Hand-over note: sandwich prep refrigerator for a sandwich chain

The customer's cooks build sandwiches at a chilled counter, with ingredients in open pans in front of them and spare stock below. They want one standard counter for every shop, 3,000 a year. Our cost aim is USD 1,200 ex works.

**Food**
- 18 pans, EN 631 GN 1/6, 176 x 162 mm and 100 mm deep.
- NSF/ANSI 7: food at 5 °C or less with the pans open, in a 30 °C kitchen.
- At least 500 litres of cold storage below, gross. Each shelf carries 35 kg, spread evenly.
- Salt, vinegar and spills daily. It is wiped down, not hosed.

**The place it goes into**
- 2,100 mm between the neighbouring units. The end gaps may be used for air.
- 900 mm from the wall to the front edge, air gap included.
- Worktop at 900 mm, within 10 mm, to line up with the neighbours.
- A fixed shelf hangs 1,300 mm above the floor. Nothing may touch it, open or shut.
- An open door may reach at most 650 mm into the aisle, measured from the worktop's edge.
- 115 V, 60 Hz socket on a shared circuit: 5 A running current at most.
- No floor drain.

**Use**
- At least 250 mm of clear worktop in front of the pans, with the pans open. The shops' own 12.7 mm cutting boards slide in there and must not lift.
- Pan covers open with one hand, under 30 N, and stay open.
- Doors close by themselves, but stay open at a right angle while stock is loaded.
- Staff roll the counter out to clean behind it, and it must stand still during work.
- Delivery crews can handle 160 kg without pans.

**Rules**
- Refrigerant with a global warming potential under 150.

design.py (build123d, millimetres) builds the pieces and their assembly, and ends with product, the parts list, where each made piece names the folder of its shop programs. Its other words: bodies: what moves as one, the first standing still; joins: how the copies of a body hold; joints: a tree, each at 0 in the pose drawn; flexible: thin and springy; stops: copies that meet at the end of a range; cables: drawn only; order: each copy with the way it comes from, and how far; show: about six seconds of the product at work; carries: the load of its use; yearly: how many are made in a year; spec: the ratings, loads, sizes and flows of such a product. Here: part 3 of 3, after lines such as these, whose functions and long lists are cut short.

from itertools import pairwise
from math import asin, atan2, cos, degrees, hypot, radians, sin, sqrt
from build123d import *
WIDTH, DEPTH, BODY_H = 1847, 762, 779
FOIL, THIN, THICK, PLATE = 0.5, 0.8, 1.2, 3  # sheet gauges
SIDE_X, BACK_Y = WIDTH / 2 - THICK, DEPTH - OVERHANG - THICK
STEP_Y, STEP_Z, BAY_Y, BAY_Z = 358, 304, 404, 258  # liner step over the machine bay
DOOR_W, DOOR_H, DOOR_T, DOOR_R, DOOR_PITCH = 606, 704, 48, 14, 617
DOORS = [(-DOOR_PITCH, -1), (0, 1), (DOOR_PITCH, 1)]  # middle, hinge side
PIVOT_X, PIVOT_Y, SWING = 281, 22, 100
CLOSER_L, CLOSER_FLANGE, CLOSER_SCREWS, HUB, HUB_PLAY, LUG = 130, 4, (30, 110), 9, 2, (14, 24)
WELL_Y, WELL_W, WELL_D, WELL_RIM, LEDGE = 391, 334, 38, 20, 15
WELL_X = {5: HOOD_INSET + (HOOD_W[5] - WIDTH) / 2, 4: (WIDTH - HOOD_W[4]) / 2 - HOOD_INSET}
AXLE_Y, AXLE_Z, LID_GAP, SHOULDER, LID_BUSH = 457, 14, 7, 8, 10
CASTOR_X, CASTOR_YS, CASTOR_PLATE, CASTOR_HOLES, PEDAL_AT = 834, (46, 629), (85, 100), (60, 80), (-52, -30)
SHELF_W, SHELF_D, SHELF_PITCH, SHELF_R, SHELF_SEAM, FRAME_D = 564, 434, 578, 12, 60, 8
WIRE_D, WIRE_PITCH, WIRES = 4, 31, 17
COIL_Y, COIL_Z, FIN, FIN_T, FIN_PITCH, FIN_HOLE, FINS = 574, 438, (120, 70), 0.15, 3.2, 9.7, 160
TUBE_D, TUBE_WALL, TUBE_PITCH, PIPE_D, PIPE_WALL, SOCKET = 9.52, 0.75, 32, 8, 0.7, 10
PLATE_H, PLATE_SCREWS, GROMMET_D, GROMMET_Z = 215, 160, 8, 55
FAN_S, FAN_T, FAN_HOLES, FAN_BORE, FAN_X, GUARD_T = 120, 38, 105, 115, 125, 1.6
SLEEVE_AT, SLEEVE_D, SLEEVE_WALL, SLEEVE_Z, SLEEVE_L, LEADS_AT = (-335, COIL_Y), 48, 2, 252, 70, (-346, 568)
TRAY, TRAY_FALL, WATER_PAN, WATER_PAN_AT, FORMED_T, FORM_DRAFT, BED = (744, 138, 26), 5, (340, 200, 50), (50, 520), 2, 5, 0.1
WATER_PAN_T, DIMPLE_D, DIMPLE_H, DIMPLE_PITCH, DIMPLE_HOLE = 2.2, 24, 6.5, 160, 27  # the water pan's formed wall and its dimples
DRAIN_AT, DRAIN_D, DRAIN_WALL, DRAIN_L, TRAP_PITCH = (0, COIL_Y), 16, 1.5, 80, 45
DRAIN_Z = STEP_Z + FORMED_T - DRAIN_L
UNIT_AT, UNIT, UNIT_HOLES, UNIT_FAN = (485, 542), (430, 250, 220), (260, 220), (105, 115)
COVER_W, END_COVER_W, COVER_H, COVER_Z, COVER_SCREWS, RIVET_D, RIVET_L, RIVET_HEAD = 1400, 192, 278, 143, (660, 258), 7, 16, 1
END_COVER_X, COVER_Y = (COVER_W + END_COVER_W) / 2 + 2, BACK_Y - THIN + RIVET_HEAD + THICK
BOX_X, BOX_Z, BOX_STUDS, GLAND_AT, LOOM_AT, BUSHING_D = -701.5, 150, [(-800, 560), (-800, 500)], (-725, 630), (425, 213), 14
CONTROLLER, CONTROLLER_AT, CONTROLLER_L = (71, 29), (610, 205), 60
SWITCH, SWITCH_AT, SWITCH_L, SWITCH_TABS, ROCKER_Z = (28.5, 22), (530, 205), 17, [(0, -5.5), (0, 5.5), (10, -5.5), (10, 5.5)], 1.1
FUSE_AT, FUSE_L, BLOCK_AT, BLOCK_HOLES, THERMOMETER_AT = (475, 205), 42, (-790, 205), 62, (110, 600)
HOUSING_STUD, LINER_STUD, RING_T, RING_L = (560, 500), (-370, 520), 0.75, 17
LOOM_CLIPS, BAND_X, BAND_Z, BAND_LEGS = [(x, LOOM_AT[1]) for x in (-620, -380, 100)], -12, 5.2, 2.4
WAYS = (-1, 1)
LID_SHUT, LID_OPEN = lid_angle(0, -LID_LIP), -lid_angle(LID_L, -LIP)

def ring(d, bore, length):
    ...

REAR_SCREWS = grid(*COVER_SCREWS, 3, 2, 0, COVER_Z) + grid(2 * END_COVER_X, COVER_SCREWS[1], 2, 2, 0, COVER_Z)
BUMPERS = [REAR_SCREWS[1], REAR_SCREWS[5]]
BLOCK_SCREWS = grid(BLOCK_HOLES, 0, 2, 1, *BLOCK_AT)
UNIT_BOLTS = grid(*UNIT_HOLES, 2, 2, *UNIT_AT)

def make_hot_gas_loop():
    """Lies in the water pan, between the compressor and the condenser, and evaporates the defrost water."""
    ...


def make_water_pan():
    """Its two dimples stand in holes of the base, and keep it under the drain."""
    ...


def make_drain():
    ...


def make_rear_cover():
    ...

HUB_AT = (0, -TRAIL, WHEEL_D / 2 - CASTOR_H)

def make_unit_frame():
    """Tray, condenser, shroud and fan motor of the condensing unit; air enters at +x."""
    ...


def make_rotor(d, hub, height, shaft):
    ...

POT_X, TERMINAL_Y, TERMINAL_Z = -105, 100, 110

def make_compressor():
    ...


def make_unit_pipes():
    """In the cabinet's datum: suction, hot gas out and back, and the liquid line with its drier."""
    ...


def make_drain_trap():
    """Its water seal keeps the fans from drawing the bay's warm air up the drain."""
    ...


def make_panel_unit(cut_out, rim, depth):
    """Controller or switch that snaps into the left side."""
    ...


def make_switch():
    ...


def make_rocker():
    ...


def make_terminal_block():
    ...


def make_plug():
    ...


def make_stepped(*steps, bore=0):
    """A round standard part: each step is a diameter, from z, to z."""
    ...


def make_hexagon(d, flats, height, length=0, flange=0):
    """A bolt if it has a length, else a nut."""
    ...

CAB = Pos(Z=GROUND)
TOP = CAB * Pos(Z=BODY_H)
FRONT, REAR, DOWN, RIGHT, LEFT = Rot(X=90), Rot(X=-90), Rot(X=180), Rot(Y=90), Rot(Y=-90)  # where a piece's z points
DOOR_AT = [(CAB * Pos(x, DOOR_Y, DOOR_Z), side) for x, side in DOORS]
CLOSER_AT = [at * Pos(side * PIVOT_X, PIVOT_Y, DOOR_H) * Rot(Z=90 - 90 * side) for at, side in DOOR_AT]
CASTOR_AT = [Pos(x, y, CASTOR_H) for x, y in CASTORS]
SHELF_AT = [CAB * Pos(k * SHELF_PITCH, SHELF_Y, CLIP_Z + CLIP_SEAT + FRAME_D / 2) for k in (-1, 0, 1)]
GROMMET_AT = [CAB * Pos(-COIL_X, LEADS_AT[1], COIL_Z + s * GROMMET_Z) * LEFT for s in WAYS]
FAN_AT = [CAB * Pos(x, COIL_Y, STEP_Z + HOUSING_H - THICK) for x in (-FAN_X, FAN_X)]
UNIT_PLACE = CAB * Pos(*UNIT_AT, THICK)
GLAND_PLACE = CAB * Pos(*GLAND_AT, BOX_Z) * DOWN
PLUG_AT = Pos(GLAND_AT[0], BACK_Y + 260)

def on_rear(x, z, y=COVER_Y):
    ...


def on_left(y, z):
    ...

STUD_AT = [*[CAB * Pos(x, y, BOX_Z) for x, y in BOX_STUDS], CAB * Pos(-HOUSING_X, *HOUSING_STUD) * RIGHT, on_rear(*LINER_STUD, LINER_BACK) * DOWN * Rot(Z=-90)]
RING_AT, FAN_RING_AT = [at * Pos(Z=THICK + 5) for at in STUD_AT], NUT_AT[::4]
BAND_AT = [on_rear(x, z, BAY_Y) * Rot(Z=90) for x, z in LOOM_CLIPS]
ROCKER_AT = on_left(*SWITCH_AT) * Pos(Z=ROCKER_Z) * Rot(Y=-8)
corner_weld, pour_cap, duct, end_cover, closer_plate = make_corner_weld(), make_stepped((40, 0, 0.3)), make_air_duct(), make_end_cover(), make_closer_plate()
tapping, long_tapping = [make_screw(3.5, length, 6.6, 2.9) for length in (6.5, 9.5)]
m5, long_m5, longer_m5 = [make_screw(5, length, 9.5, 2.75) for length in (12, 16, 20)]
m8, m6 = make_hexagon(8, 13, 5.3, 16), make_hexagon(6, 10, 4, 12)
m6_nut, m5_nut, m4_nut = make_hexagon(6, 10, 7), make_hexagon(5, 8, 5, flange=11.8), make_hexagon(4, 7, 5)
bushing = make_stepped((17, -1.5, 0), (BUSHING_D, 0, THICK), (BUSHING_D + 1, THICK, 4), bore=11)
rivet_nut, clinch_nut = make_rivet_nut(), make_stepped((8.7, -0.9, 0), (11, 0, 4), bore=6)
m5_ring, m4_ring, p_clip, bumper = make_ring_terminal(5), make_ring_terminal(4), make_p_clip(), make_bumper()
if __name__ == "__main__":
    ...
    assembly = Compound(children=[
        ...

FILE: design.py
        CAB * Pos(*DRAIN_AT, DRAIN_Z) * make_drain(),  # Drain tube
        CAB * Pos(*DRAIN_AT, DRAIN_Z) * make_drain_trap(),  # Drain trap
        CAB * Pos(*WATER_PAN_AT, THICK + BED + WATER_PAN[2]) * DOWN * make_water_pan(),  # Water pan
        CAB * make_hot_gas_loop(),  # Hot gas loop

        UNIT_PLACE * make_unit_frame(),  # Condenser
        UNIT_PLACE * Pos(UNIT_FAN[0], 0, UNIT_FAN[1]) * RIGHT * make_rotor(172, 44, 26, 6),  # Condenser fan
        UNIT_PLACE * make_compressor(),  # Compressor
        CAB * make_unit_pipes(),  # Unit pipes
        *[CAB * Pos(x, y) * DOWN * m6 for x, y in UNIT_BOLTS],  # Unit bolt
        *[CAB * Pos(x, y, THICK + 2) * clinch_nut for x, y in UNIT_BOLTS],  # Unit nut
        on_rear(0, COVER_Z, COVER_Y - THICK) * make_rear_cover(),  # Rear cover
        *[on_rear(s * END_COVER_X, COVER_Z, COVER_Y - THICK) * end_cover for s in WAYS],  # End cover
        *[on_rear(*at, BACK_Y - THIN) * rivet_nut for at in REAR_SCREWS],  # Rivet nut
        *[on_rear(*at) * long_m5 for at in REAR_SCREWS if at not in BUMPERS],  # Cover screw
        *[on_rear(*at) * bumper for at in BUMPERS],  # Bumper
        *[on_rear(*at, COVER_Y + 4) * longer_m5 for at in BUMPERS],  # Bumper screw
        on_left(*CONTROLLER_AT) * make_panel_unit(CONTROLLER, (76, 34, 4), CONTROLLER_L),  # Controller
        on_left(*SWITCH_AT) * make_switch(),  # Switch
        ROCKER_AT * make_rocker(),  # Rocker
        on_left(*FUSE_AT) * make_stepped((10, -FUSE_L, -12), (12, -12, 0.85), (16, 0.85, 4)),  # Fuse holder
        on_left(*FUSE_AT) * ring(16, 12, 1),  # Fuse holder seal
        on_left(*FUSE_AT) * Pos(Z=-THIN) * DOWN * make_hexagon(12, 15, 4),  # Fuse holder nut
        GLAND_PLACE * make_stepped((16, -7, 0), (21, 0, 23), bore=8.4),  # Cord gland
        GLAND_PLACE * Pos(Z=-THICK) * DOWN * make_hexagon(16, 22, 5),  # Gland nut
        CAB * Pos(*GLAND_AT) * bushing,  # Cable bushing
        CAB * Pos(BOX_X, *LOOM_AT) * LEFT * bushing,  # Cable bushing
        *[at * p_clip for at in BAND_AT],  # Cable clip
        *[at * Pos(Z=BAND_LEGS) * tapping for at in BAND_AT],  # Loom clip screw
        on_rear(*BLOCK_AT, BAY_Y) * make_terminal_block(),  # Terminal block
        *[on_rear(x, z, BAY_Y + 3) * long_tapping for x, z in BLOCK_SCREWS],  # Block screw
        *[at * DOWN * long_m5 for at in STUD_AT[:3]],  # Earth stud
        STUD_AT[3] * make_stepped((12, 0, THICK), (5, THICK, THICK + 16)),  # Liner stud
        *[at * Pos(Z=z) * m5_nut for at in RING_AT for z in (-5, RING_T)],  # Earth nut
        *[at * m5_ring for at in RING_AT],  # Earth terminal
        PLUG_AT * make_plug(),  # Plug
    ])


# ---- The product ----

SS304, SS430 = "stainless steel 304", "stainless steel 430"
MADE = {
    (SS430, "stainless steel"): ["Base", "Castor rail", "Castor pad", "Left side", "Right side", "Back", "Baffle", "Control box", "Top rail", "Mullion face", "Hinge plate",
                                 "Left door skin", "Right door skin", "Closer plate"],
    (SS304, "stainless steel"): ["Liner", "Liner end", "Ceiling", "Mullion back", "Worktop", "Left well front", "Right well front", "Left well rear", "Right well rear",
                                 "Well end", "Left ledge", "Right ledge", "End ledge", "Pan bar", "Left hood", "Right hood", "Left cheek", "Right cheek",
                                 "Left lid", "Right lid", "Left lid liner", "Right lid liner", "Lid handle", "Handle plate", "Board bracket", "Board rail",
                                 "Left top hinge", "Right top hinge", "Foot hinge", "Pivot pin", "Shelf post", "Shelf clip", "Coil plate", "Evaporator housing",
                                 "Fan hood", "Air duct"],
    ("galvanised steel DX51D", "zinc steel"): ["Rear cover", "End cover"],
    ("structural steel S355", "light grey paint"): ["Shelf frame", "Shelf bar", "Shelf wire"],
    ("PVC", "black plastic"): ["Rail breaker", "Jamb breaker", "Left well breaker", "Right well breaker", "End breaker", "Pipe sleeve", "Drain tube",
                               "Gasket rail", "Gasket stile"],
    ("ABS", "black plastic"): ["Grip", "Left door cap", "Right door cap"],
    ("PP", "black plastic"): ["Water pan"],
    ("ABS", "white plastic"): ["Door panel", "Drip tray"],
    ("ABS", "#141c2c plastic"): ["Badge"],
    ("PA6", "white plastic"): ["Door bush"],
    # rigid polyurethane of 45 kg/m3
    ("foam", "#e8dcaa plastic"): ["Cabinet foam", "Top foam", "Mullion foam", "Left door foam", "Right door foam", "Left lid foam", "Right lid foam"],
    ("copper", "copper"): ["Suction line", "Capillary"],
    ("copper", "black paint"): ["Hairpin", "Return bend", "Inlet bend", "Outlet bend", "Hot gas loop"],
    ("brass C360", "brass"): ["Reducer"],
    ("aluminium 3003-H14", "black paint"): ["Evaporator fins"],
}
STANDARD = {
    "TAPPING 3.5x6.5": ["Hood screw", "Cheek screw", "Bracket screw", "Liner screw", "Duct screw", "Loom clip screw"], "TAPPING 3.5x9.5": ["Block screw"],
    "ISO7380 M5x12": ["Hinge screw", "Closer screw"], "ISO7380 M5x16": ["Foot screw", "Earth stud", "Cover screw"], "ISO7380 M5x20": ["Bumper screw"],
    "ISO7045 M4x10": ["Handle screw"], "ISO4762 M4x50": ["Fan screw"], "ISO4017 M8x16": ["Castor bolt"], "ISO4017 M6x12": ["Unit bolt"], "ISO7089 M6": ["Pivot washer"],
    "ISO10511 M4": ["Fan nut"], "ISO7040 M6": ["Pivot nut"], "CLINCH M6": ["Unit nut"],
}
CASTOR = "swivel castor, 80 x 35 nylon, plate 100 x 85, height 115, 200 kg, brake on the front pair"
MAINS_SWITCH = "sealed rocker switch 31 x 25, cut-out 28.5 x 22, 2-pole, 16 A"
CLOSER = "self-closing spring hinge cartridge, 1.5 N m, holds open at 90 degrees"
COOLER = "refrigeration condensing unit R290, 1/5 hp, 115 V, 230 W input, 400 W at -10 C, with start relay and overload"
FAN = "mains axial fan 120 x 120 x 38, 115 V, 20 W, 185 m3/h, potted motor, IP55"


def bought(name, material, finish, grams, *threads):
    """A thread is: male, diameter, pitch, from z, to z."""
    return {"bought": name, "material": material, "finish": finish, "grams": grams,
            "threads": [{"male": male, "d": d, "pitch": pitch, "from": [0, 0, a], "to": [0, 0, b]} for male, d, pitch, a, b in threads]}


def copies(name, *numbers):
    return [f"{name}-{n}" for n in numbers]


def all_of(name, count):
    return copies(name, *range(1, count + 1))


def pairs(how, first, *others):
    return [[first, other, how] for other in others]


def put(names, *way, travel=60):
    return {"put": [names] if isinstance(names, str) else names, "from": list(way), "travel": travel}


def lead(names, *path):
    return {"put": [names] if isinstance(names, str) else names, "path": [list(move) for move in path]}


def start(*names):
    return {"put": list(names)}


def spot(place, *offset):
    return list((place * Pos(*offset) if offset else place).position)


def hinge(name, on, at, axis, span=None, **more):
    return {"name": name, "type": "hinge", "on": on, "moves": name, "at": spot(at), "axis": axis, **({"range": span} if span else {}), **more}


def wire(colour, *points, d=2.5):
    ways = [list((Vector(b) - Vector(a)).normalized()) for a, b in zip(points[:1] + points[:-1], points[1:] + points[-1:])]
    return {"d": d, "finish": f"{colour} plastic", "through": [["cabinet", p, way] for p, way in zip(points, ways)]}


bodies, joints, stops, joins, order = {"cabinet": []}, [], [], [], []

# Shell, liner and wells are deburred, then TIG and spot welded. Screws in tapped holes are set with threadlocker.
# The cabinet lies in a jig while the foam is poured through the back and the soffit; the foam bonds the shell to the liner.
SIDES, PLATES, JAMBS = ["Left side-1", "Right side-1"], all_of("Hinge plate", 6), all_of("Jamb breaker", 6)
PADS, POSTS, CLIPS = all_of("Castor pad", 4), all_of("Shelf post", 12), all_of("Shelf clip", 12)
RIVET_NUTS = all_of("Rivet nut", len(REAR_SCREWS))
THROATS, THROAT_ENDS = all_of("Left well breaker", 2) + all_of("Right well breaker", 2), all_of("End breaker", 4)
WELL_WALLS = ["Left well front-1", "Left well rear-1", "Right well front-1", "Right well rear-1", *all_of("Well end", 4)]
LEDGES = all_of("Left ledge", 2) + all_of("Right ledge", 2) + all_of("End ledge", 4)
joins += [*pairs("weld", "Base-1", *SIDES, "Back-1", *all_of("Castor rail", 2), *all_of("Mullion face", 2), "Baffle-1"),
          *pairs("weld", "Top rail-1", *SIDES, *all_of("Mullion face", 2)), *pairs("weld", "Back-1", *SIDES, "Baffle-1", "Control box-1"),
          ["Control box-1", SIDES[0], "weld"],
          *[[f"Castor rail-{k % 2 + 1}", pad, "weld"] for k, pad in enumerate(PADS)], *pairs("glue", "Base-1", *PLATES[:3]), *pairs("glue", "Top rail-1", *PLATES[3:]),
          *pairs("weld", "Liner-1", "Ceiling-1", *all_of("Liner end", 2), *all_of("Mullion back", 2), "Liner stud-1"),
          *pairs("glue", "Cove seal-1", "Liner-1", *all_of("Liner end", 2)), ["Thermometer-1", "Liner end-2", "glue"],
          *pairs("weld", "Ceiling-1", *all_of("Liner end", 2), *all_of("Mullion back", 2)),
          *pairs("weld", "Mullion back-1", *POSTS[:2]), *pairs("weld", "Mullion back-2", *POSTS[2:4]), *pairs("weld", "Evaporator housing-1", *POSTS[4:8]),
          *pairs("weld", "Liner end-1", *POSTS[8:10]), *pairs("weld", "Liner end-2", *POSTS[10:]),
          *pairs("weld", "Worktop-1", *SIDES, "Top rail-1", "Board rail-1", *WELL_WALLS, *all_of("Corner weld", 4)), *[[wall, angle, "weld"] for wall, angle in zip(WELL_WALLS, LEDGES)],
          *pairs("glue", "Rail breaker-1", "Base-1", "Liner-1"), *pairs("glue", "Rail breaker-2", "Top rail-1", "Ceiling-1"),
          *[[jamb, face, "glue"] for jamb, face in zip(JAMBS, [SIDES[0], *copies("Mullion face", 1, 1, 2, 2), SIDES[1]])],
          *pairs("glue", "Ceiling-1", *THROATS, *THROAT_ENDS),
          *pairs("glue", "Cabinet foam-1", "Base-1", "Back-1", *SIDES, "Liner-1", *all_of("Liner end", 2), "Pipe sleeve-1", "Drain tube-1"),
          *pairs("glue", "Back-1", *all_of("Pour cap", 2)), ["Top rail-1", "Pour cap-3", "glue"],
          *[[nut, sheet, "crimp"] for nut, sheet in zip(RIVET_NUTS, ["Base-1", "Back-1"] * 5)],
          *pairs("glue", "Top foam-1", "Worktop-1", "Ceiling-1", "Top rail-1"), *pairs("glue", "Sleeve seal-1", "Pipe sleeve-1", "Suction line-1", "Capillary-1"),
          *[join for k in (1, 2) for join in pairs("glue", f"Mullion foam-{k}", f"Mullion face-{k}", f"Mullion back-{k}", *JAMBS[2 * k - 1:2 * k + 1])]]
order += [
    start("Base-1"), *[step for k in (0, 1) for step in (
        {"group": f"rail {k + 1}", "steps": [start(f"Castor rail-{k + 1}"), put(PADS[k::2], 0, 0, 1)]}, put(f"@rail {k + 1}", 0, 0, -1))],
    put(PLATES[:3], 0, 0, 1), {"group": "back", "steps": [start("Back-1"), put(["Baffle-1", "Control box-1"], 0, 1, 0, travel=290)]}, put("@back", 0, 0, 1),
    put(SIDES[0], -1, 0, 0), put(SIDES[1], 1, 0, 0), put(RIVET_NUTS, 0, 1, 0),
    {"group": "top rail", "steps": [start("Top rail-1"), put(PLATES[3:], 0, 1, 0)]}, put("@top rail", 0, 0, 1, travel=100),
    put(all_of("Mullion face", 2), 0, -1, 0),
    lead("Rail breaker-1", (0, 20, 0), (0, 0, 750)), lead(JAMBS, (0, 20, 0), (0, 0, 750)), lead("Rail breaker-2", (0, 20, 0), (0, 0, 150)),
    lead(all_of("Mullion foam", 2), (0, 60, 0), (0, 0, 750)),
    {"group": "liner", "steps": [
        start("Liner-1"), put("Liner stud-1", 0, -1, 0), put("Liner end-1", -1, 0, 0), put("Liner end-2", 1, 0, 0), put(all_of("Mullion back", 2), 0, 0, 1),
        put(POSTS[:4] + POSTS[8:], 0, 0, 1, travel=420), put("Ceiling-1", 0, 0, 1, travel=80)]},
    lead("@liner", (0, 3, 0), (0, 0, 750)), put(["Pipe sleeve-1", "Drain tube-1"], 0, 0, -1, travel=90), put(THROATS, 0, 0, 1), put(THROAT_ENDS, 0, 0, 1),
    {"group": "top", "steps": [
        start("Worktop-1"), put(all_of("Corner weld", 4), 0, 0, 1), put("Board rail-1", 0, 0, 1), put(WELL_WALLS[:4], 0, 0, 1), put(WELL_WALLS[4:], 0, 0, 1), put(LEDGES, 0, 0, -1)]},
    put("@top", 0, 0, 1), *[{"put": [name], "in_place": "poured"} for name in ("Cabinet foam-1", "Top foam-1", "Cove seal-1")],
    put(all_of("Pour cap", 2), 0, 1, 0), put("Pour cap-3", 0, 0, -1),
]

# Castors
for k, at in enumerate(CASTOR_AT, 1):
    parts = [f"Castor plate-{k}", f"Castor fork-{k}", f"Castor wheel-{k}"]
    bodies |= {f"swivel {k}": parts[1:2], f"wheel {k}": parts[2:]}
    joints += [hinge(f"swivel {k}", "cabinet", at, [0, 0, 1]), hinge(f"wheel {k}", f"swivel {k}", at * Pos(HUB_AT), [1, 0, 0])]
    if k <= 2:
        parts.append(f"Castor pedal-{k}")
        bodies[f"brake {k}"] = parts[3:]
        joints.append(hinge(f"brake {k}", f"swivel {k}", at * Pos(0, *PEDAL_AT), [1, 0, 0], [0, 15], holds_by=[parts[3], parts[1]]))
    order.append(put(parts, 0, 0, -1))
order += [lead(copies("Castor bolt", *[k + i for k in range(first, 17, 4) for i in (0, 1)]), (0, 0, -17), (side * 20, 0, 0), (0, 0, -80)) for first, side in ((1, -1), (3, 1))]

# Cooling circuit: compressor, hot gas loop, condenser, drier, capillary, coil, accumulator, suction line. The brazed coil is dipped in epoxy.
# The joints at the sleeve and at the unit are brazed in place, behind a heat shield.
HAIRPINS, BENDS, LINER_FIXINGS, BUSHINGS = all_of("Hairpin", 4), all_of("Return bend", 3), all_of("Liner screw", 8), all_of("Cable bushing", 2)
joins += [*pairs("crimp", "Evaporator fins-1", *HAIRPINS), *[[plate, tube, "crimp"] for plate in all_of("Coil plate", 2) for tube in HAIRPINS],
          *[[bend, HAIRPINS[k], "solder"] for bend, tubes in zip(BENDS, ((0, 1), (0, 2), (2, 3))) for k in tubes],
          *pairs("solder", "Inlet bend-1", HAIRPINS[1], "Reducer-1"), *pairs("solder", "Outlet bend-1", HAIRPINS[3], "Accumulator-1"),
          *pairs("solder", "Suction line-1", "Accumulator-1", "Capillary-1"), ["Reducer-1", "Capillary-1", "solder"],
          *pairs("solder", "Unit pipes-1", "Suction line-1", "Capillary-1", "Hot gas loop-1"), ["Pipe insulation-1", "Suction line-1", "glue"],
          *pairs("snap", "Coil plate-1", *all_of("Grommet", 2)), ["Air probe-1", "Grommet-1", "press"], *pairs("press", "Condenser-1", *all_of("Unit nut", 4)),
          *pairs("glue", "Drip tray-1", "Drain tube-1", "Pipe sleeve-1", "Liner-1"), ["Drain trap-1", "Drain tube-1", "press"], ["Water pan-1", "Base-1", "rests"],
          *pairs("snap", SIDES[0], "Controller-1", "Switch-1"), [BUSHINGS[0], "Base-1", "snap"], [BUSHINGS[1], "Control box-1", "snap"]]
bodies |= {"condenser fan": ["Condenser fan-1"], "fan 1": ["Fan rotor-1"], "fan 2": ["Fan rotor-2"], "rocker": ["Rocker-1"]}
joints += [hinge("rocker", "cabinet", ROCKER_AT, [0, 0, 1], [0, 16], holds_by=["Rocker-1", "Switch-1"]),
           hinge("condenser fan", "cabinet", UNIT_PLACE * Pos(UNIT_FAN[0], 0, UNIT_FAN[1]), [1, 0, 0]),
           *[hinge(f"fan {k}", "cabinet", at, [0, 0, 1]) for k, at in enumerate(FAN_AT, 1)]]
THROUGH_WELL, THROUGH_DOOR = ((0, WELL_Y - COIL_Y, 0), (WELL_X[5], 0, 0), (0, 0, 500)), ((150, 0, 0), (0, -450, 0))
TO_REAR, OUT_OF_STUB = (0, 300, 0), (-SOCKET - 1, 0, 0)

order += [
    put(["Terminal block-1", *all_of("Cable clip", 3)], 0, 1, 0, travel=300), put(all_of("Block screw", 2) + all_of("Loom clip screw", 3), 0, 1, 0),
    lead([*all_of("Earth stud", 2), "Cord gland-1"], (0, 0, -30), TO_REAR), put(BUSHINGS[0], 0, 0, -1), lead(BUSHINGS[1], (15, 0, 0), TO_REAR),
    *[lead(names, (0, 0, 20), TO_REAR) for names in (["Gland nut-1", *copies("Earth nut", 1, 3)], all_of("Earth terminal", 2), copies("Earth nut", 2, 4))],
    put("Fuse holder seal-1", -1, 0, 0), put(["Fuse holder-1", "Controller-1"], -1, 0, 0, travel=70), lead("Fuse holder nut-1", (70, 0, 0), TO_REAR),
    put(["Switch-1", "Rocker-1"], -1, 0, 0),
    {"group": "unit", "steps": [start("Condenser-1", "Condenser fan-1", "Compressor-1", "Unit pipes-1"), put(all_of("Unit nut", 4), 0, 0, 1, travel=12)]},
    lead("@unit", (0, 0, 28), TO_REAR), put(all_of("Unit bolt", 4), 0, 0, -1), lead("Drip tray-1", (0, 0, 60), *THROUGH_WELL),
    {"group": "exchanger", "steps": [start("Suction line-1"), put("Capillary-1", 0, 0, 1), {"put": ["Pipe insulation-1"], "in_place": "opened"}]},
    lead("@exchanger", OUT_OF_STUB, (0, 0, -140), TO_REAR),
    {"group": "coil", "steps": [
        start("Evaporator fins-1"), put("Coil plate-1", -1, 0, 0), put("Coil plate-2", 1, 0, 0), put(HAIRPINS, 1, 0, 0, travel=560),
        put(BENDS, -1, 0, 0), put(["Inlet bend-1", "Outlet bend-1"], -1, 0, 0), put(["Reducer-1", "Accumulator-1"], 0, 0, -1)]},
    lead("@coil", (0, 0, 45), *THROUGH_WELL), lead(LINER_FIXINGS[:4], (0, -250, 0), *THROUGH_DOOR),
    lead("Water pan-1", (0, 0, 26 + DIMPLE_H), TO_REAR), lead("Hot gas loop-1", OUT_OF_STUB, (0, 0, 50), TO_REAR), lead("Drain trap-1", (0, 0, -21), TO_REAR),
    *[lead(names, (-40, 0, 0), (0, -150, 0), *THROUGH_DOOR) for names in (all_of("Grommet", 2), "Air probe-1")],
    *[put(name, 0, -1, 0, travel=20) for name in ("Earth nut-7", "Earth terminal-4", "Earth nut-8")], {"put": ["Sleeve seal-1"], "in_place": "poured"},
    {"group": "housing", "steps": [
        start("Evaporator housing-1"), put(POSTS[4:8], 0, -1, 0), put(["Fan frame-1", "Fan rotor-1"], 0, 0, -1), put(["Fan frame-2", "Fan rotor-2"], 0, 0, -1),
        put(all_of("Fan guard", 2), 0, 0, 1), put(all_of("Fan screw", 8), 0, 0, 1), put(all_of("Fan earth terminal", 2), 0, 0, -1), put(all_of("Fan nut", 8), 0, 0, -1),
        put("Earth stud-3", -1, 0, 0), *[put(name, 1, 0, 0) for name in ("Earth nut-5", "Earth terminal-3", "Earth nut-6")]]},
    lead("@housing", (0, 0, 15), *THROUGH_WELL), put(LINER_FIXINGS[4:], 0, -1, 0),
    *[lead(f"Air duct-{k}", (0, -135, 0), (-side * 15, 0, 0), (0, 0, -80), (0, -600, 0)) for k, side in enumerate(WAYS, 1)], put(all_of("Duct screw", 4), 0, -1, 0),
    lead("Fan hood-1", *THROUGH_WELL), put(copies("Duct screw", 5, 6, 7, 8), 0, -1, 0),
    put(["Rear cover-1", *all_of("End cover", 2)], 0, 1, 0), put(all_of("Cover screw", 8) + all_of("Bumper", 2), 0, 1, 0), put(all_of("Bumper screw", 2), 0, 1, 0),
    put("Plug-1", 0, 0, 1),
]

# Shelves: resistance-welded wire, tilted to pass the door opening.
joins += [[clip, post, "rests"] for clip, post in zip(CLIPS, POSTS)]  # each clip hooks into a slot
UNHOOK = (0, 0, 5.5)
order += [lead(CLIPS[:4], UNHOOK, (0, 20, 0), *THROUGH_DOOR), lead(CLIPS[4:8], UNHOOK, (0, -60, 0), *THROUGH_DOOR),
          lead(CLIPS[8:10], UNHOOK, (50, 0, 0), (0, -500, 0)), lead(CLIPS[10:], UNHOOK, (-50, 0, 0), (0, -500, 0))]

for k, (at, clips) in enumerate(zip(SHELF_AT, [(1, 5, 9, 10), (2, 3, 6, 7), (4, 8, 11, 12)]), 1):
    wires = copies("Shelf wire", *range((k - 1) * WIRES + 1, k * WIRES + 1))
    joins += [*pairs("weld", f"Shelf frame-{k}", f"Shelf bar-{k}", *wires), *pairs("weld", f"Shelf bar-{k}", *wires),
              *pairs("rests", f"Shelf frame-{k}", *copies("Shelf clip", *clips))]
    side = 1 if k == 3 else -1
    order += [{"group": f"shelf {k}", "steps": [start(f"Shelf frame-{k}"), put(f"Shelf bar-{k}", 0, 0, 1), put(wires, 0, 0, 1)]},
              {**lead(f"@shelf {k}", (0, 0, 8), (-side * 24, 0, 0), (0, 0, -100), (DOORS[k - 1][0] - at.position.X - side * 15, 0, 0), (0, -560, 0)),
               "turn": {"at": spot(at, side * SHELF_W / 2, 0, 0), "axis": [0, side, 0], "angle": 30}}]

# Doors: the foam is poured through the lower socket, and the holes beside it let the air out.
order += [lead("Thermometer-1", (-20, 0, 0), (0, -200, 0)), put(["Left top hinge-1", *all_of("Right top hinge", 2)], 0, -1, 0), put(all_of("Hinge screw", 6), 0, -1, 0)]
for k, (at, side) in enumerate(DOOR_AT, 1):
    skin, foam, bracket = [f"Left {name}-1" if side < 0 else f"Right {name}-{k - 1}" for name in ("door skin", "door foam", "top hinge")]
    foot_cap, top_cap = [f"Left door cap-{k}", f"Right door cap-{k}"][::side]
    grip, panel, gasket, closer, spindle, plate, bush = [f"{name}-{k}" for name in ("Grip", "Door panel", "Gasket", "Closer", "Closer spindle", "Closer plate", "Door bush")]
    retainers = copies("Gasket rail", 2 * k - 1, 2 * k) + copies("Gasket stile", 2 * k - 1, 2 * k)
    screws, badge = copies("Closer screw", 2 * k - 1, 2 * k), ["Badge-1"] if k == 3 else []
    bodies[f"door {k}"] = [skin, foam, top_cap, foot_cap, grip, panel, gasket, closer, plate, bush, *retainers, *screws, *badge]
    joints.append(hinge(f"door {k}", "cabinet", CLOSER_AT[k - 1], [0, 0, side], [0, SWING], holds_by=[closer, spindle]))
    stops += [{"joint": f"door {k}", "at": SWING, "between": [closer, bracket]}, {"joint": f"door {k}", "at": 0, "between": [gasket, "Top rail-1"]}]
    joins += [*pairs("glue", skin, foam, top_cap, foot_cap, grip, panel, *badge), *pairs("glue", panel, foam, top_cap, foot_cap, *retainers),
              *pairs("snap", gasket, *retainers), [grip, skin, "snap"], [plate, top_cap, "glue"], [f"Pivot pin-{k}", f"Foot hinge-{k}", "weld"]]
    order += [
        {"group": f"cap {k}", "steps": [start(top_cap), put(plate, 0, 0, -1)]},
        {"group": f"door {k}", "steps": [
            start(skin), put([grip, *badge], 0, -1, 0), put(panel, 0, 0, 1, travel=DOOR_H), put(f"@cap {k}", 0, 0, 1), put(foot_cap, 0, 0, -1),
            {"put": [foam], "in_place": "poured"}, put([closer, spindle], 0, 0, 1, travel=CLOSER_L), put(screws, 0, 0, 1),
            put(retainers, 0, 1, 0), put(gasket, 0, 1, 0)]},
        lead(f"@door {k}", (0, 0, -7), (0, -150, 0)),
        {"group": f"foot {k}", "steps": [start(f"Foot hinge-{k}"), put(f"Pivot pin-{k}", 0, 0, 1), put(bush, 0, 0, 1)]}, lead(f"@foot {k}", (0, 0, -24), (0, -150, 0)),
        put(copies("Foot screw", 2 * k - 1, 2 * k), 0, 0, -1, travel=20)]

# Pans, hoods and lids
order += [put(all_of("Pan bar", 7), 0, 0, 1), put(all_of("Pan", 18), 0, 0, 1, travel=150)]
for k, (hand, n) in enumerate((("Left", 5), ("Right", 4))):
    lid, liner, foam, hood = [f"{hand} {name}-1" for name in ("lid", "lid liner", "lid foam", "hood")]
    ends, bars = (2 * k + 1, 2 * k + 2), copies("Pan bar", *range(4 * k + 1, 4 * k + n))
    carriers = [f"End ledge-{ends[0]}", *bars, f"End ledge-{ends[1]}"]
    joins += [[bar, angle, "rests"] for bar in bars for angle in all_of(f"{hand} ledge", 2)]
    joins += [[f"Pan-{10 * k + i + 1}", carrier, "rests"] for i in range(2 * n) for carrier in carriers[i // 2:i // 2 + 2]]
    name, screws = f"{hand.lower()} lid", copies("Handle screw", *ends)
    handle, plate, *cheeks = [f"{piece}-{k + 1}" for piece in ("Lid handle", "Handle plate", "Left cheek", "Right cheek")]
    joins += [*pairs("glue", foam, lid, liner), [lid, liner, "glue"], *pairs("weld", hood, *cheeks)]
    bodies[name] = [lid, liner, foam, handle, plate, *screws]
    joints.append(hinge(name, "cabinet", TOP * Pos(WELL_X[n], AXLE_Y, AXLE_Z), [1, 0, 0], [0, LID_SHUT - LID_OPEN], holds_by="hand"))
    stops += [{"joint": name, "at": at, "between": [lid, "Worktop-1"]} for at in (0, LID_SHUT - LID_OPEN)]
    up = Vector(0, -sin(radians(LID_OPEN)), cos(radians(LID_OPEN)))
    order += [{"group": f"{hand} hood", "steps": [start(hood), put(cheeks[0], -1, 0, 0), put(cheeks[1], 1, 0, 0)]}, put(f"@{hand} hood", 0, 0, 1),
              lead(copies("Cheek screw", *ends), (0, 0, 40), (0, -300, 0)),
              {"group": name, "steps": [
                  start(lid), put(handle, *up), put(plate, *-up), put(screws, *-up), put(foam, *-up, travel=150), put(liner, *-up, travel=150),
                  *[put(f"Lid bush-{end}", side, 0, 0) for end, side in zip(ends, WAYS)]]},
              lead(f"@{name}", (0, 0, 25), (0, -300, 0))]
    order += [lead(f"{piece}-{end}", (side * travel, 0, 0), (0, -240, 0))
              for end, side in zip(ends, WAYS) for piece, travel in (("Lid pivot", -30), ("Pivot washer", 12), ("Pivot nut", 12))]
order.append(put(all_of("Hood screw", 6), 0, 1, 0))
for k, side in enumerate(WAYS, 1):
    order += [put(f"Board bracket-{k}", side, 0, 0), put(copies("Bracket screw", 2 * k - 1, 2 * k), side, 0, 0)]

# Wiring: cord, fuse and two-pole switch feed the block's poles, which are live, neutral and earth.
# The evaporator fans run whenever the switch is on; the controller's relay feeds the compressor and its fan.
POLES = [spot(on_rear(*BLOCK_AT, BAY_Y), x, 0, 14) for x in (-16, 0, 16)]
TABS = [spot(on_left(*SWITCH_AT), x, y, -SWITCH_L - 9) for x, y in SWITCH_TABS]
FUSE_TAGS = [spot(on_left(*FUSE_AT), *at) for at in ((0, 0, -FUSE_L), (0, 5, 12 - FUSE_L))]
CONTROL = [spot(on_left(*CONTROLLER_AT), x, 0, -CONTROLLER_L) for x in (25, 12, 0, -20, -28)]
MOTOR = [spot(UNIT_PLACE, POT_X + x, TERMINAL_Y, TERMINAL_Z) for x in (-15, 0, 15)]
EARTHS = [spot(at, RING_L, 0, 2.2) for at in RING_AT]
FAN_TAGS = [[*[spot(at, -FAN_S / 2, y, -30) for y in (-34, -28)], spot(lug, RING_L, 0, 2.2)] for at, lug in zip(FAN_AT, FAN_RING_AT)]
CORD_END = spot(GLAND_PLACE, 0, 0, -20)
COLOURS = ["black", "white", "green"]


def via(*points):
    return [spot(CAB, *p) for p in points]


LOOM = via(*[(BOX_X + x, *LOOM_AT) for x in (-15, 15)]) + [spot(at, BAND_X, y, BAND_Z) for at in BAND_AT for y in (15, -15)]
TO_COIL = LOOM[:-2] + via((LEADS_AT[0], 435, 242), (LEADS_AT[0], LEADS_AT[1] - 20, 242), (*LEADS_AT, SLEEVE_Z), (*LEADS_AT, SLEEVE_Z + SLEEVE_L + 10))
PROBE_LEAD, FAN_LEAD = [[spot(at, 0, 0, z) for z in (45, 10, -15)] for at in GROMMET_AT]
UNDER_FANS = COIL_Z + GROMMET_Z

cables = [
    # the cord is 3 m long
    wire("black", spot(PLUG_AT, 0, -23, 13), spot(PLUG_AT, 0, -110, 10), spot(PLUG_AT, 0, -260, 20), *via(*[(*GLAND_AT, z) for z in (-35, 20, BOX_Z - 30)]), CORD_END, d=8.4),
    wire("black", CORD_END, *via((-770, 560, 225)), FUSE_TAGS[0]), wire("black", FUSE_TAGS[1], *via((-880, 500, 230)), TABS[0]),
    wire("white", CORD_END, *via((-790, 570, 210)), TABS[1]), wire("green", CORD_END, *via((-730, 590, 195), (-750, 560, 165)), EARTHS[0]),
    *[wire(colour, tab, *via((-840, 490, 190)), pole) for colour, tab, pole in zip(COLOURS, TABS[2:], POLES)],
    wire("green", EARTHS[1], *via((-760, 480, 170)), POLES[2]),
    *[wire(colour, pole, *via((-820, 540, 215)), tag) for colour, pole, tag in zip(COLOURS, POLES, CONTROL[:2])],
    *[wire(colour, source, *via((-750, 445, 215)), *LOOM, *via((280, 430, 238), (350, 620, 215), (372, 666, 160), (376, 666, 120)), tag)
      for colour, source, tag in zip(["red", *COLOURS[1:]], [CONTROL[2], *POLES[1:]], MOTOR)],
    *[wire(colour, pole, *via((-750, 445, 215)), *TO_COIL, *via((*LEADS_AT, UNDER_FANS - 20)), *FAN_LEAD, tag, d=1.7) for colour, pole, tag in zip(COLOURS, POLES, FAN_TAGS[0][:2])],
    # the liner and the housing each have an earth stud, from which the fans are earthed
    wire("green", POLES[2], *via((-750, 445, 215)), *TO_COIL, *via((-360, 600, 460)), EARTHS[3]), wire("green", EARTHS[3], *via((-372, 595, 470)), EARTHS[2]),
    wire("green", EARTHS[2], *via((-350, 565, 475)), *FAN_LEAD, FAN_TAGS[0][2]),
    *[wire(colour, first, *via(*[(x, first[1], UNDER_FANS) for x in (first[0] - 10, -FAN_X, 0)]), last, d=1.7) for colour, first, last in zip(COLOURS, *FAN_TAGS)],
    *[wire("grey", tag, *via((-750, 455, 220)), *TO_COIL, *PROBE_LEAD[:2], d=1.5) for tag in CONTROL[3:]],
]

product = {
    "name": "Three-door sandwich prep refrigerator",
    "yearly": 3000,
    "pieces": {
        **{name: {"folder": name.lower().replace(" ", "_"), "material": material, "finish": finish} for (material, finish), names in MADE.items() for name in names},
        **{name: {"bought": size, "finish": "stainless steel"} for size, names in STANDARD.items() for name in names},
        "Pan": bought("EN 631 food pan GN 1/6 x 100", SS304, "stainless steel", 330),
        "Gasket": bought("magnetic push-in door gasket 558 x 656", "TPE", "black rubber", 380),
        "Closer": bought(CLOSER, SS304, "stainless steel", 220),
        "Closer spindle": bought(CLOSER, SS304, "stainless steel", 40),
        "Lid pivot": bought("stainless shoulder screw 8 x 12, M6, ISO 7379", SS304, "stainless steel", 12, (True, 6, 1, -2.6, -11)),
        "Lid bush": bought("nylon shoulder bush 8.2 x 10 x 4, flange 14 x 6", "PA6", "black plastic", 1),
        "Castor plate": bought(CASTOR, "zinc steel", "zinc steel", 320),
        "Castor fork": bought(CASTOR, "zinc steel", "zinc steel", 470),
        "Castor wheel": bought(CASTOR, "PA6", "#e6e2bc plastic", 170),
        "Castor pedal": bought(CASTOR, "zinc steel", "zinc steel", 51),
        "Condenser": bought(COOLER, "zinc steel", "zinc steel", 4500),
        "Condenser fan": bought(COOLER, "aluminium", "aluminium", 100),
        "Compressor": bought(COOLER, "mild steel S235", "black paint", 8000),
        "Unit pipes": bought(COOLER, "copper", "copper", 400),
        "Fan frame": bought(FAN, "aluminium A380", "aluminium", 340),
        "Fan rotor": bought(FAN, "PA6", "dark grey plastic", 210),
        "Fan guard": bought("wire finger guard for a 120 mm fan", SS304, "stainless steel", 35),
        "Sleeve seal": bought("expanding polyurethane sealant", "foam", "#e8dcaa plastic", 5),
        "Cove seal": bought("food-grade silicone sealant", "silicone", "light grey plastic", 20),
        "Corner weld": bought("TIG filler rod 308L", SS304, "stainless steel", 0.5),
        "Pour cap": bought("self-adhesive aluminium foil disc, 40", "aluminium", "aluminium", 0.5),
        "Accumulator": bought("copper suction accumulator 30 x 80 for 8 mm tube, with standpipe and oil bleed", "copper", "copper", 60),
        "Pipe insulation": bought("slit, self-sealing elastomer pipe insulation, bore 8, wall 12", "foam", "black rubber", 60),
        "Drain trap": bought("moulded condensate trap hose for a 16 mm drain", "rubber EPDM", "black rubber", 60),
        "Thermometer": bought("self-adhesive dial refrigerator thermometer, 52 x 14, -20 to 25 C", SS304, "stainless steel", 35),
        "Rivet nut": bought("closed-end rivet nut M5, flat head, grip 0.5-3", "zinc steel", "zinc steel", 3, (False, 5, 0.8, -6.5, -15)),
        "Liner stud": bought("stainless weld stud M5 x 16, foot 12", SS304, "stainless steel", 3, (True, 5, 0.8, THICK, THICK + 16)),
        "Controller": bought("digital refrigeration controller 71 x 29, 115 V, sealed 16 A relay, timed defrost", "PC-ABS V0", "black plastic", 130),
        "Air probe": bought("NTC air probe 6 x 40, 10 kOhm", SS304, "stainless steel", 8),
        "Switch": bought(MAINS_SWITCH, "PA6 V0", "black plastic", 11),
        "Rocker": bought(MAINS_SWITCH, "PA6 V0", "black plastic", 4),
        "Fuse holder": bought("panel fuse holder M12 x 1, with time-lag fuse 6.3 x 32, 8 A", "PA6 V0", "black plastic", 14, (True, 12, 1, 0, -12)),
        "Fuse holder seal": bought("flat rubber washer 12 x 16 x 1", "rubber EPDM", "black rubber", 0.1),
        "Fuse holder nut": bought("panel nut M12 x 1", "PA6", "black plastic", 1, (False, 12, 1, 0, 4)),
        "Terminal block": bought("insulated quick-connect terminal block, 3 poles of 4 tabs, 25 A", "PA6 V0", "white plastic", 25),
        "Earth terminal": bought("insulated ring terminal for an M5 stud, 0.5-1.5 mm2", "copper", "tin", 0.6),
        "Fan earth terminal": bought("insulated ring terminal for an M4 stud, 0.5-1.5 mm2", "copper", "tin", 0.6),
        "Earth nut": bought("serrated flange nut M5, A2, DIN 6923", SS304, "stainless steel", 2, (False, 5, 0.8, 0, 5)),
        "Grommet": {**bought("rubber grommet for an 8 mm hole, 8 x 5, 1 mm panel", "rubber EPDM", "black rubber", 0.5), "flexible": True},
        "Cable bushing": bought("nylon snap bushing for a 14 mm hole, bore 11", "PA6", "black plastic", 0.5),
        "Cable clip": bought("nylon cable P-clip for 8 mm, hole 4.4", "PA6", "black plastic", 0.8),
        "Cord gland": bought("cable gland M16 x 1.5, cable 4.5 to 10 mm, nylon", "PA6", "black plastic", 7, (True, 16, 1.5, 0, -7)),
        "Gland nut": bought("gland lock nut M16 x 1.5", "PA6", "black plastic", 2, (False, 16, 1.5, 0, 5)),
        "Bumper": bought("rubber bumper 25 x 50 with moulded-in washer, screw hole 5.5", "rubber NR", "black rubber", 28),
        "Plug": bought("moulded earthed plug, NEMA 5-15P, on 3 m of 16/3 cord", "PVC", "black plastic", 330),
    },
    "bodies": bodies, "joins": joins, "joints": joints, "stops": stops, "cables": cables, "order": order,
    "carries": [{"on": [f"Shelf frame-{k}", f"Shelf bar-{k}"], "newtons": 400} for k in (1, 2, 3)] + [{"on": ["Worktop-1"], "newtons": 500}],
    "show": [{"move": {"left lid": LID_SHUT - LID_OPEN, "right lid": LID_SHUT - LID_OPEN}, "seconds": 1.2},
             {"move": {"door 1": 90, "door 2": 90, "door 3": 90}, "seconds": 1.5},
             {"move": {"fan 1": 1080, "fan 2": 1080, "condenser fan": 1080}, "seconds": 1, "steady": True},
             {"move": {"door 1": 0, "door 2": 0, "door 3": 0}, "seconds": 1.3},
             {"move": {"left lid": 0, "right lid": 0}, "seconds": 1.2}],
    "spec": {"size": [WIDTH, None, None], "grams": 171000, "volts": 115, "watts": 290,  # 165 kg without the pans
             "loads": [{"in": tube, "bar": 20} for tube in (HAIRPINS[0], BENDS[0], "Suction line-1", "Capillary-1", "Hot gas loop-1")]},
}
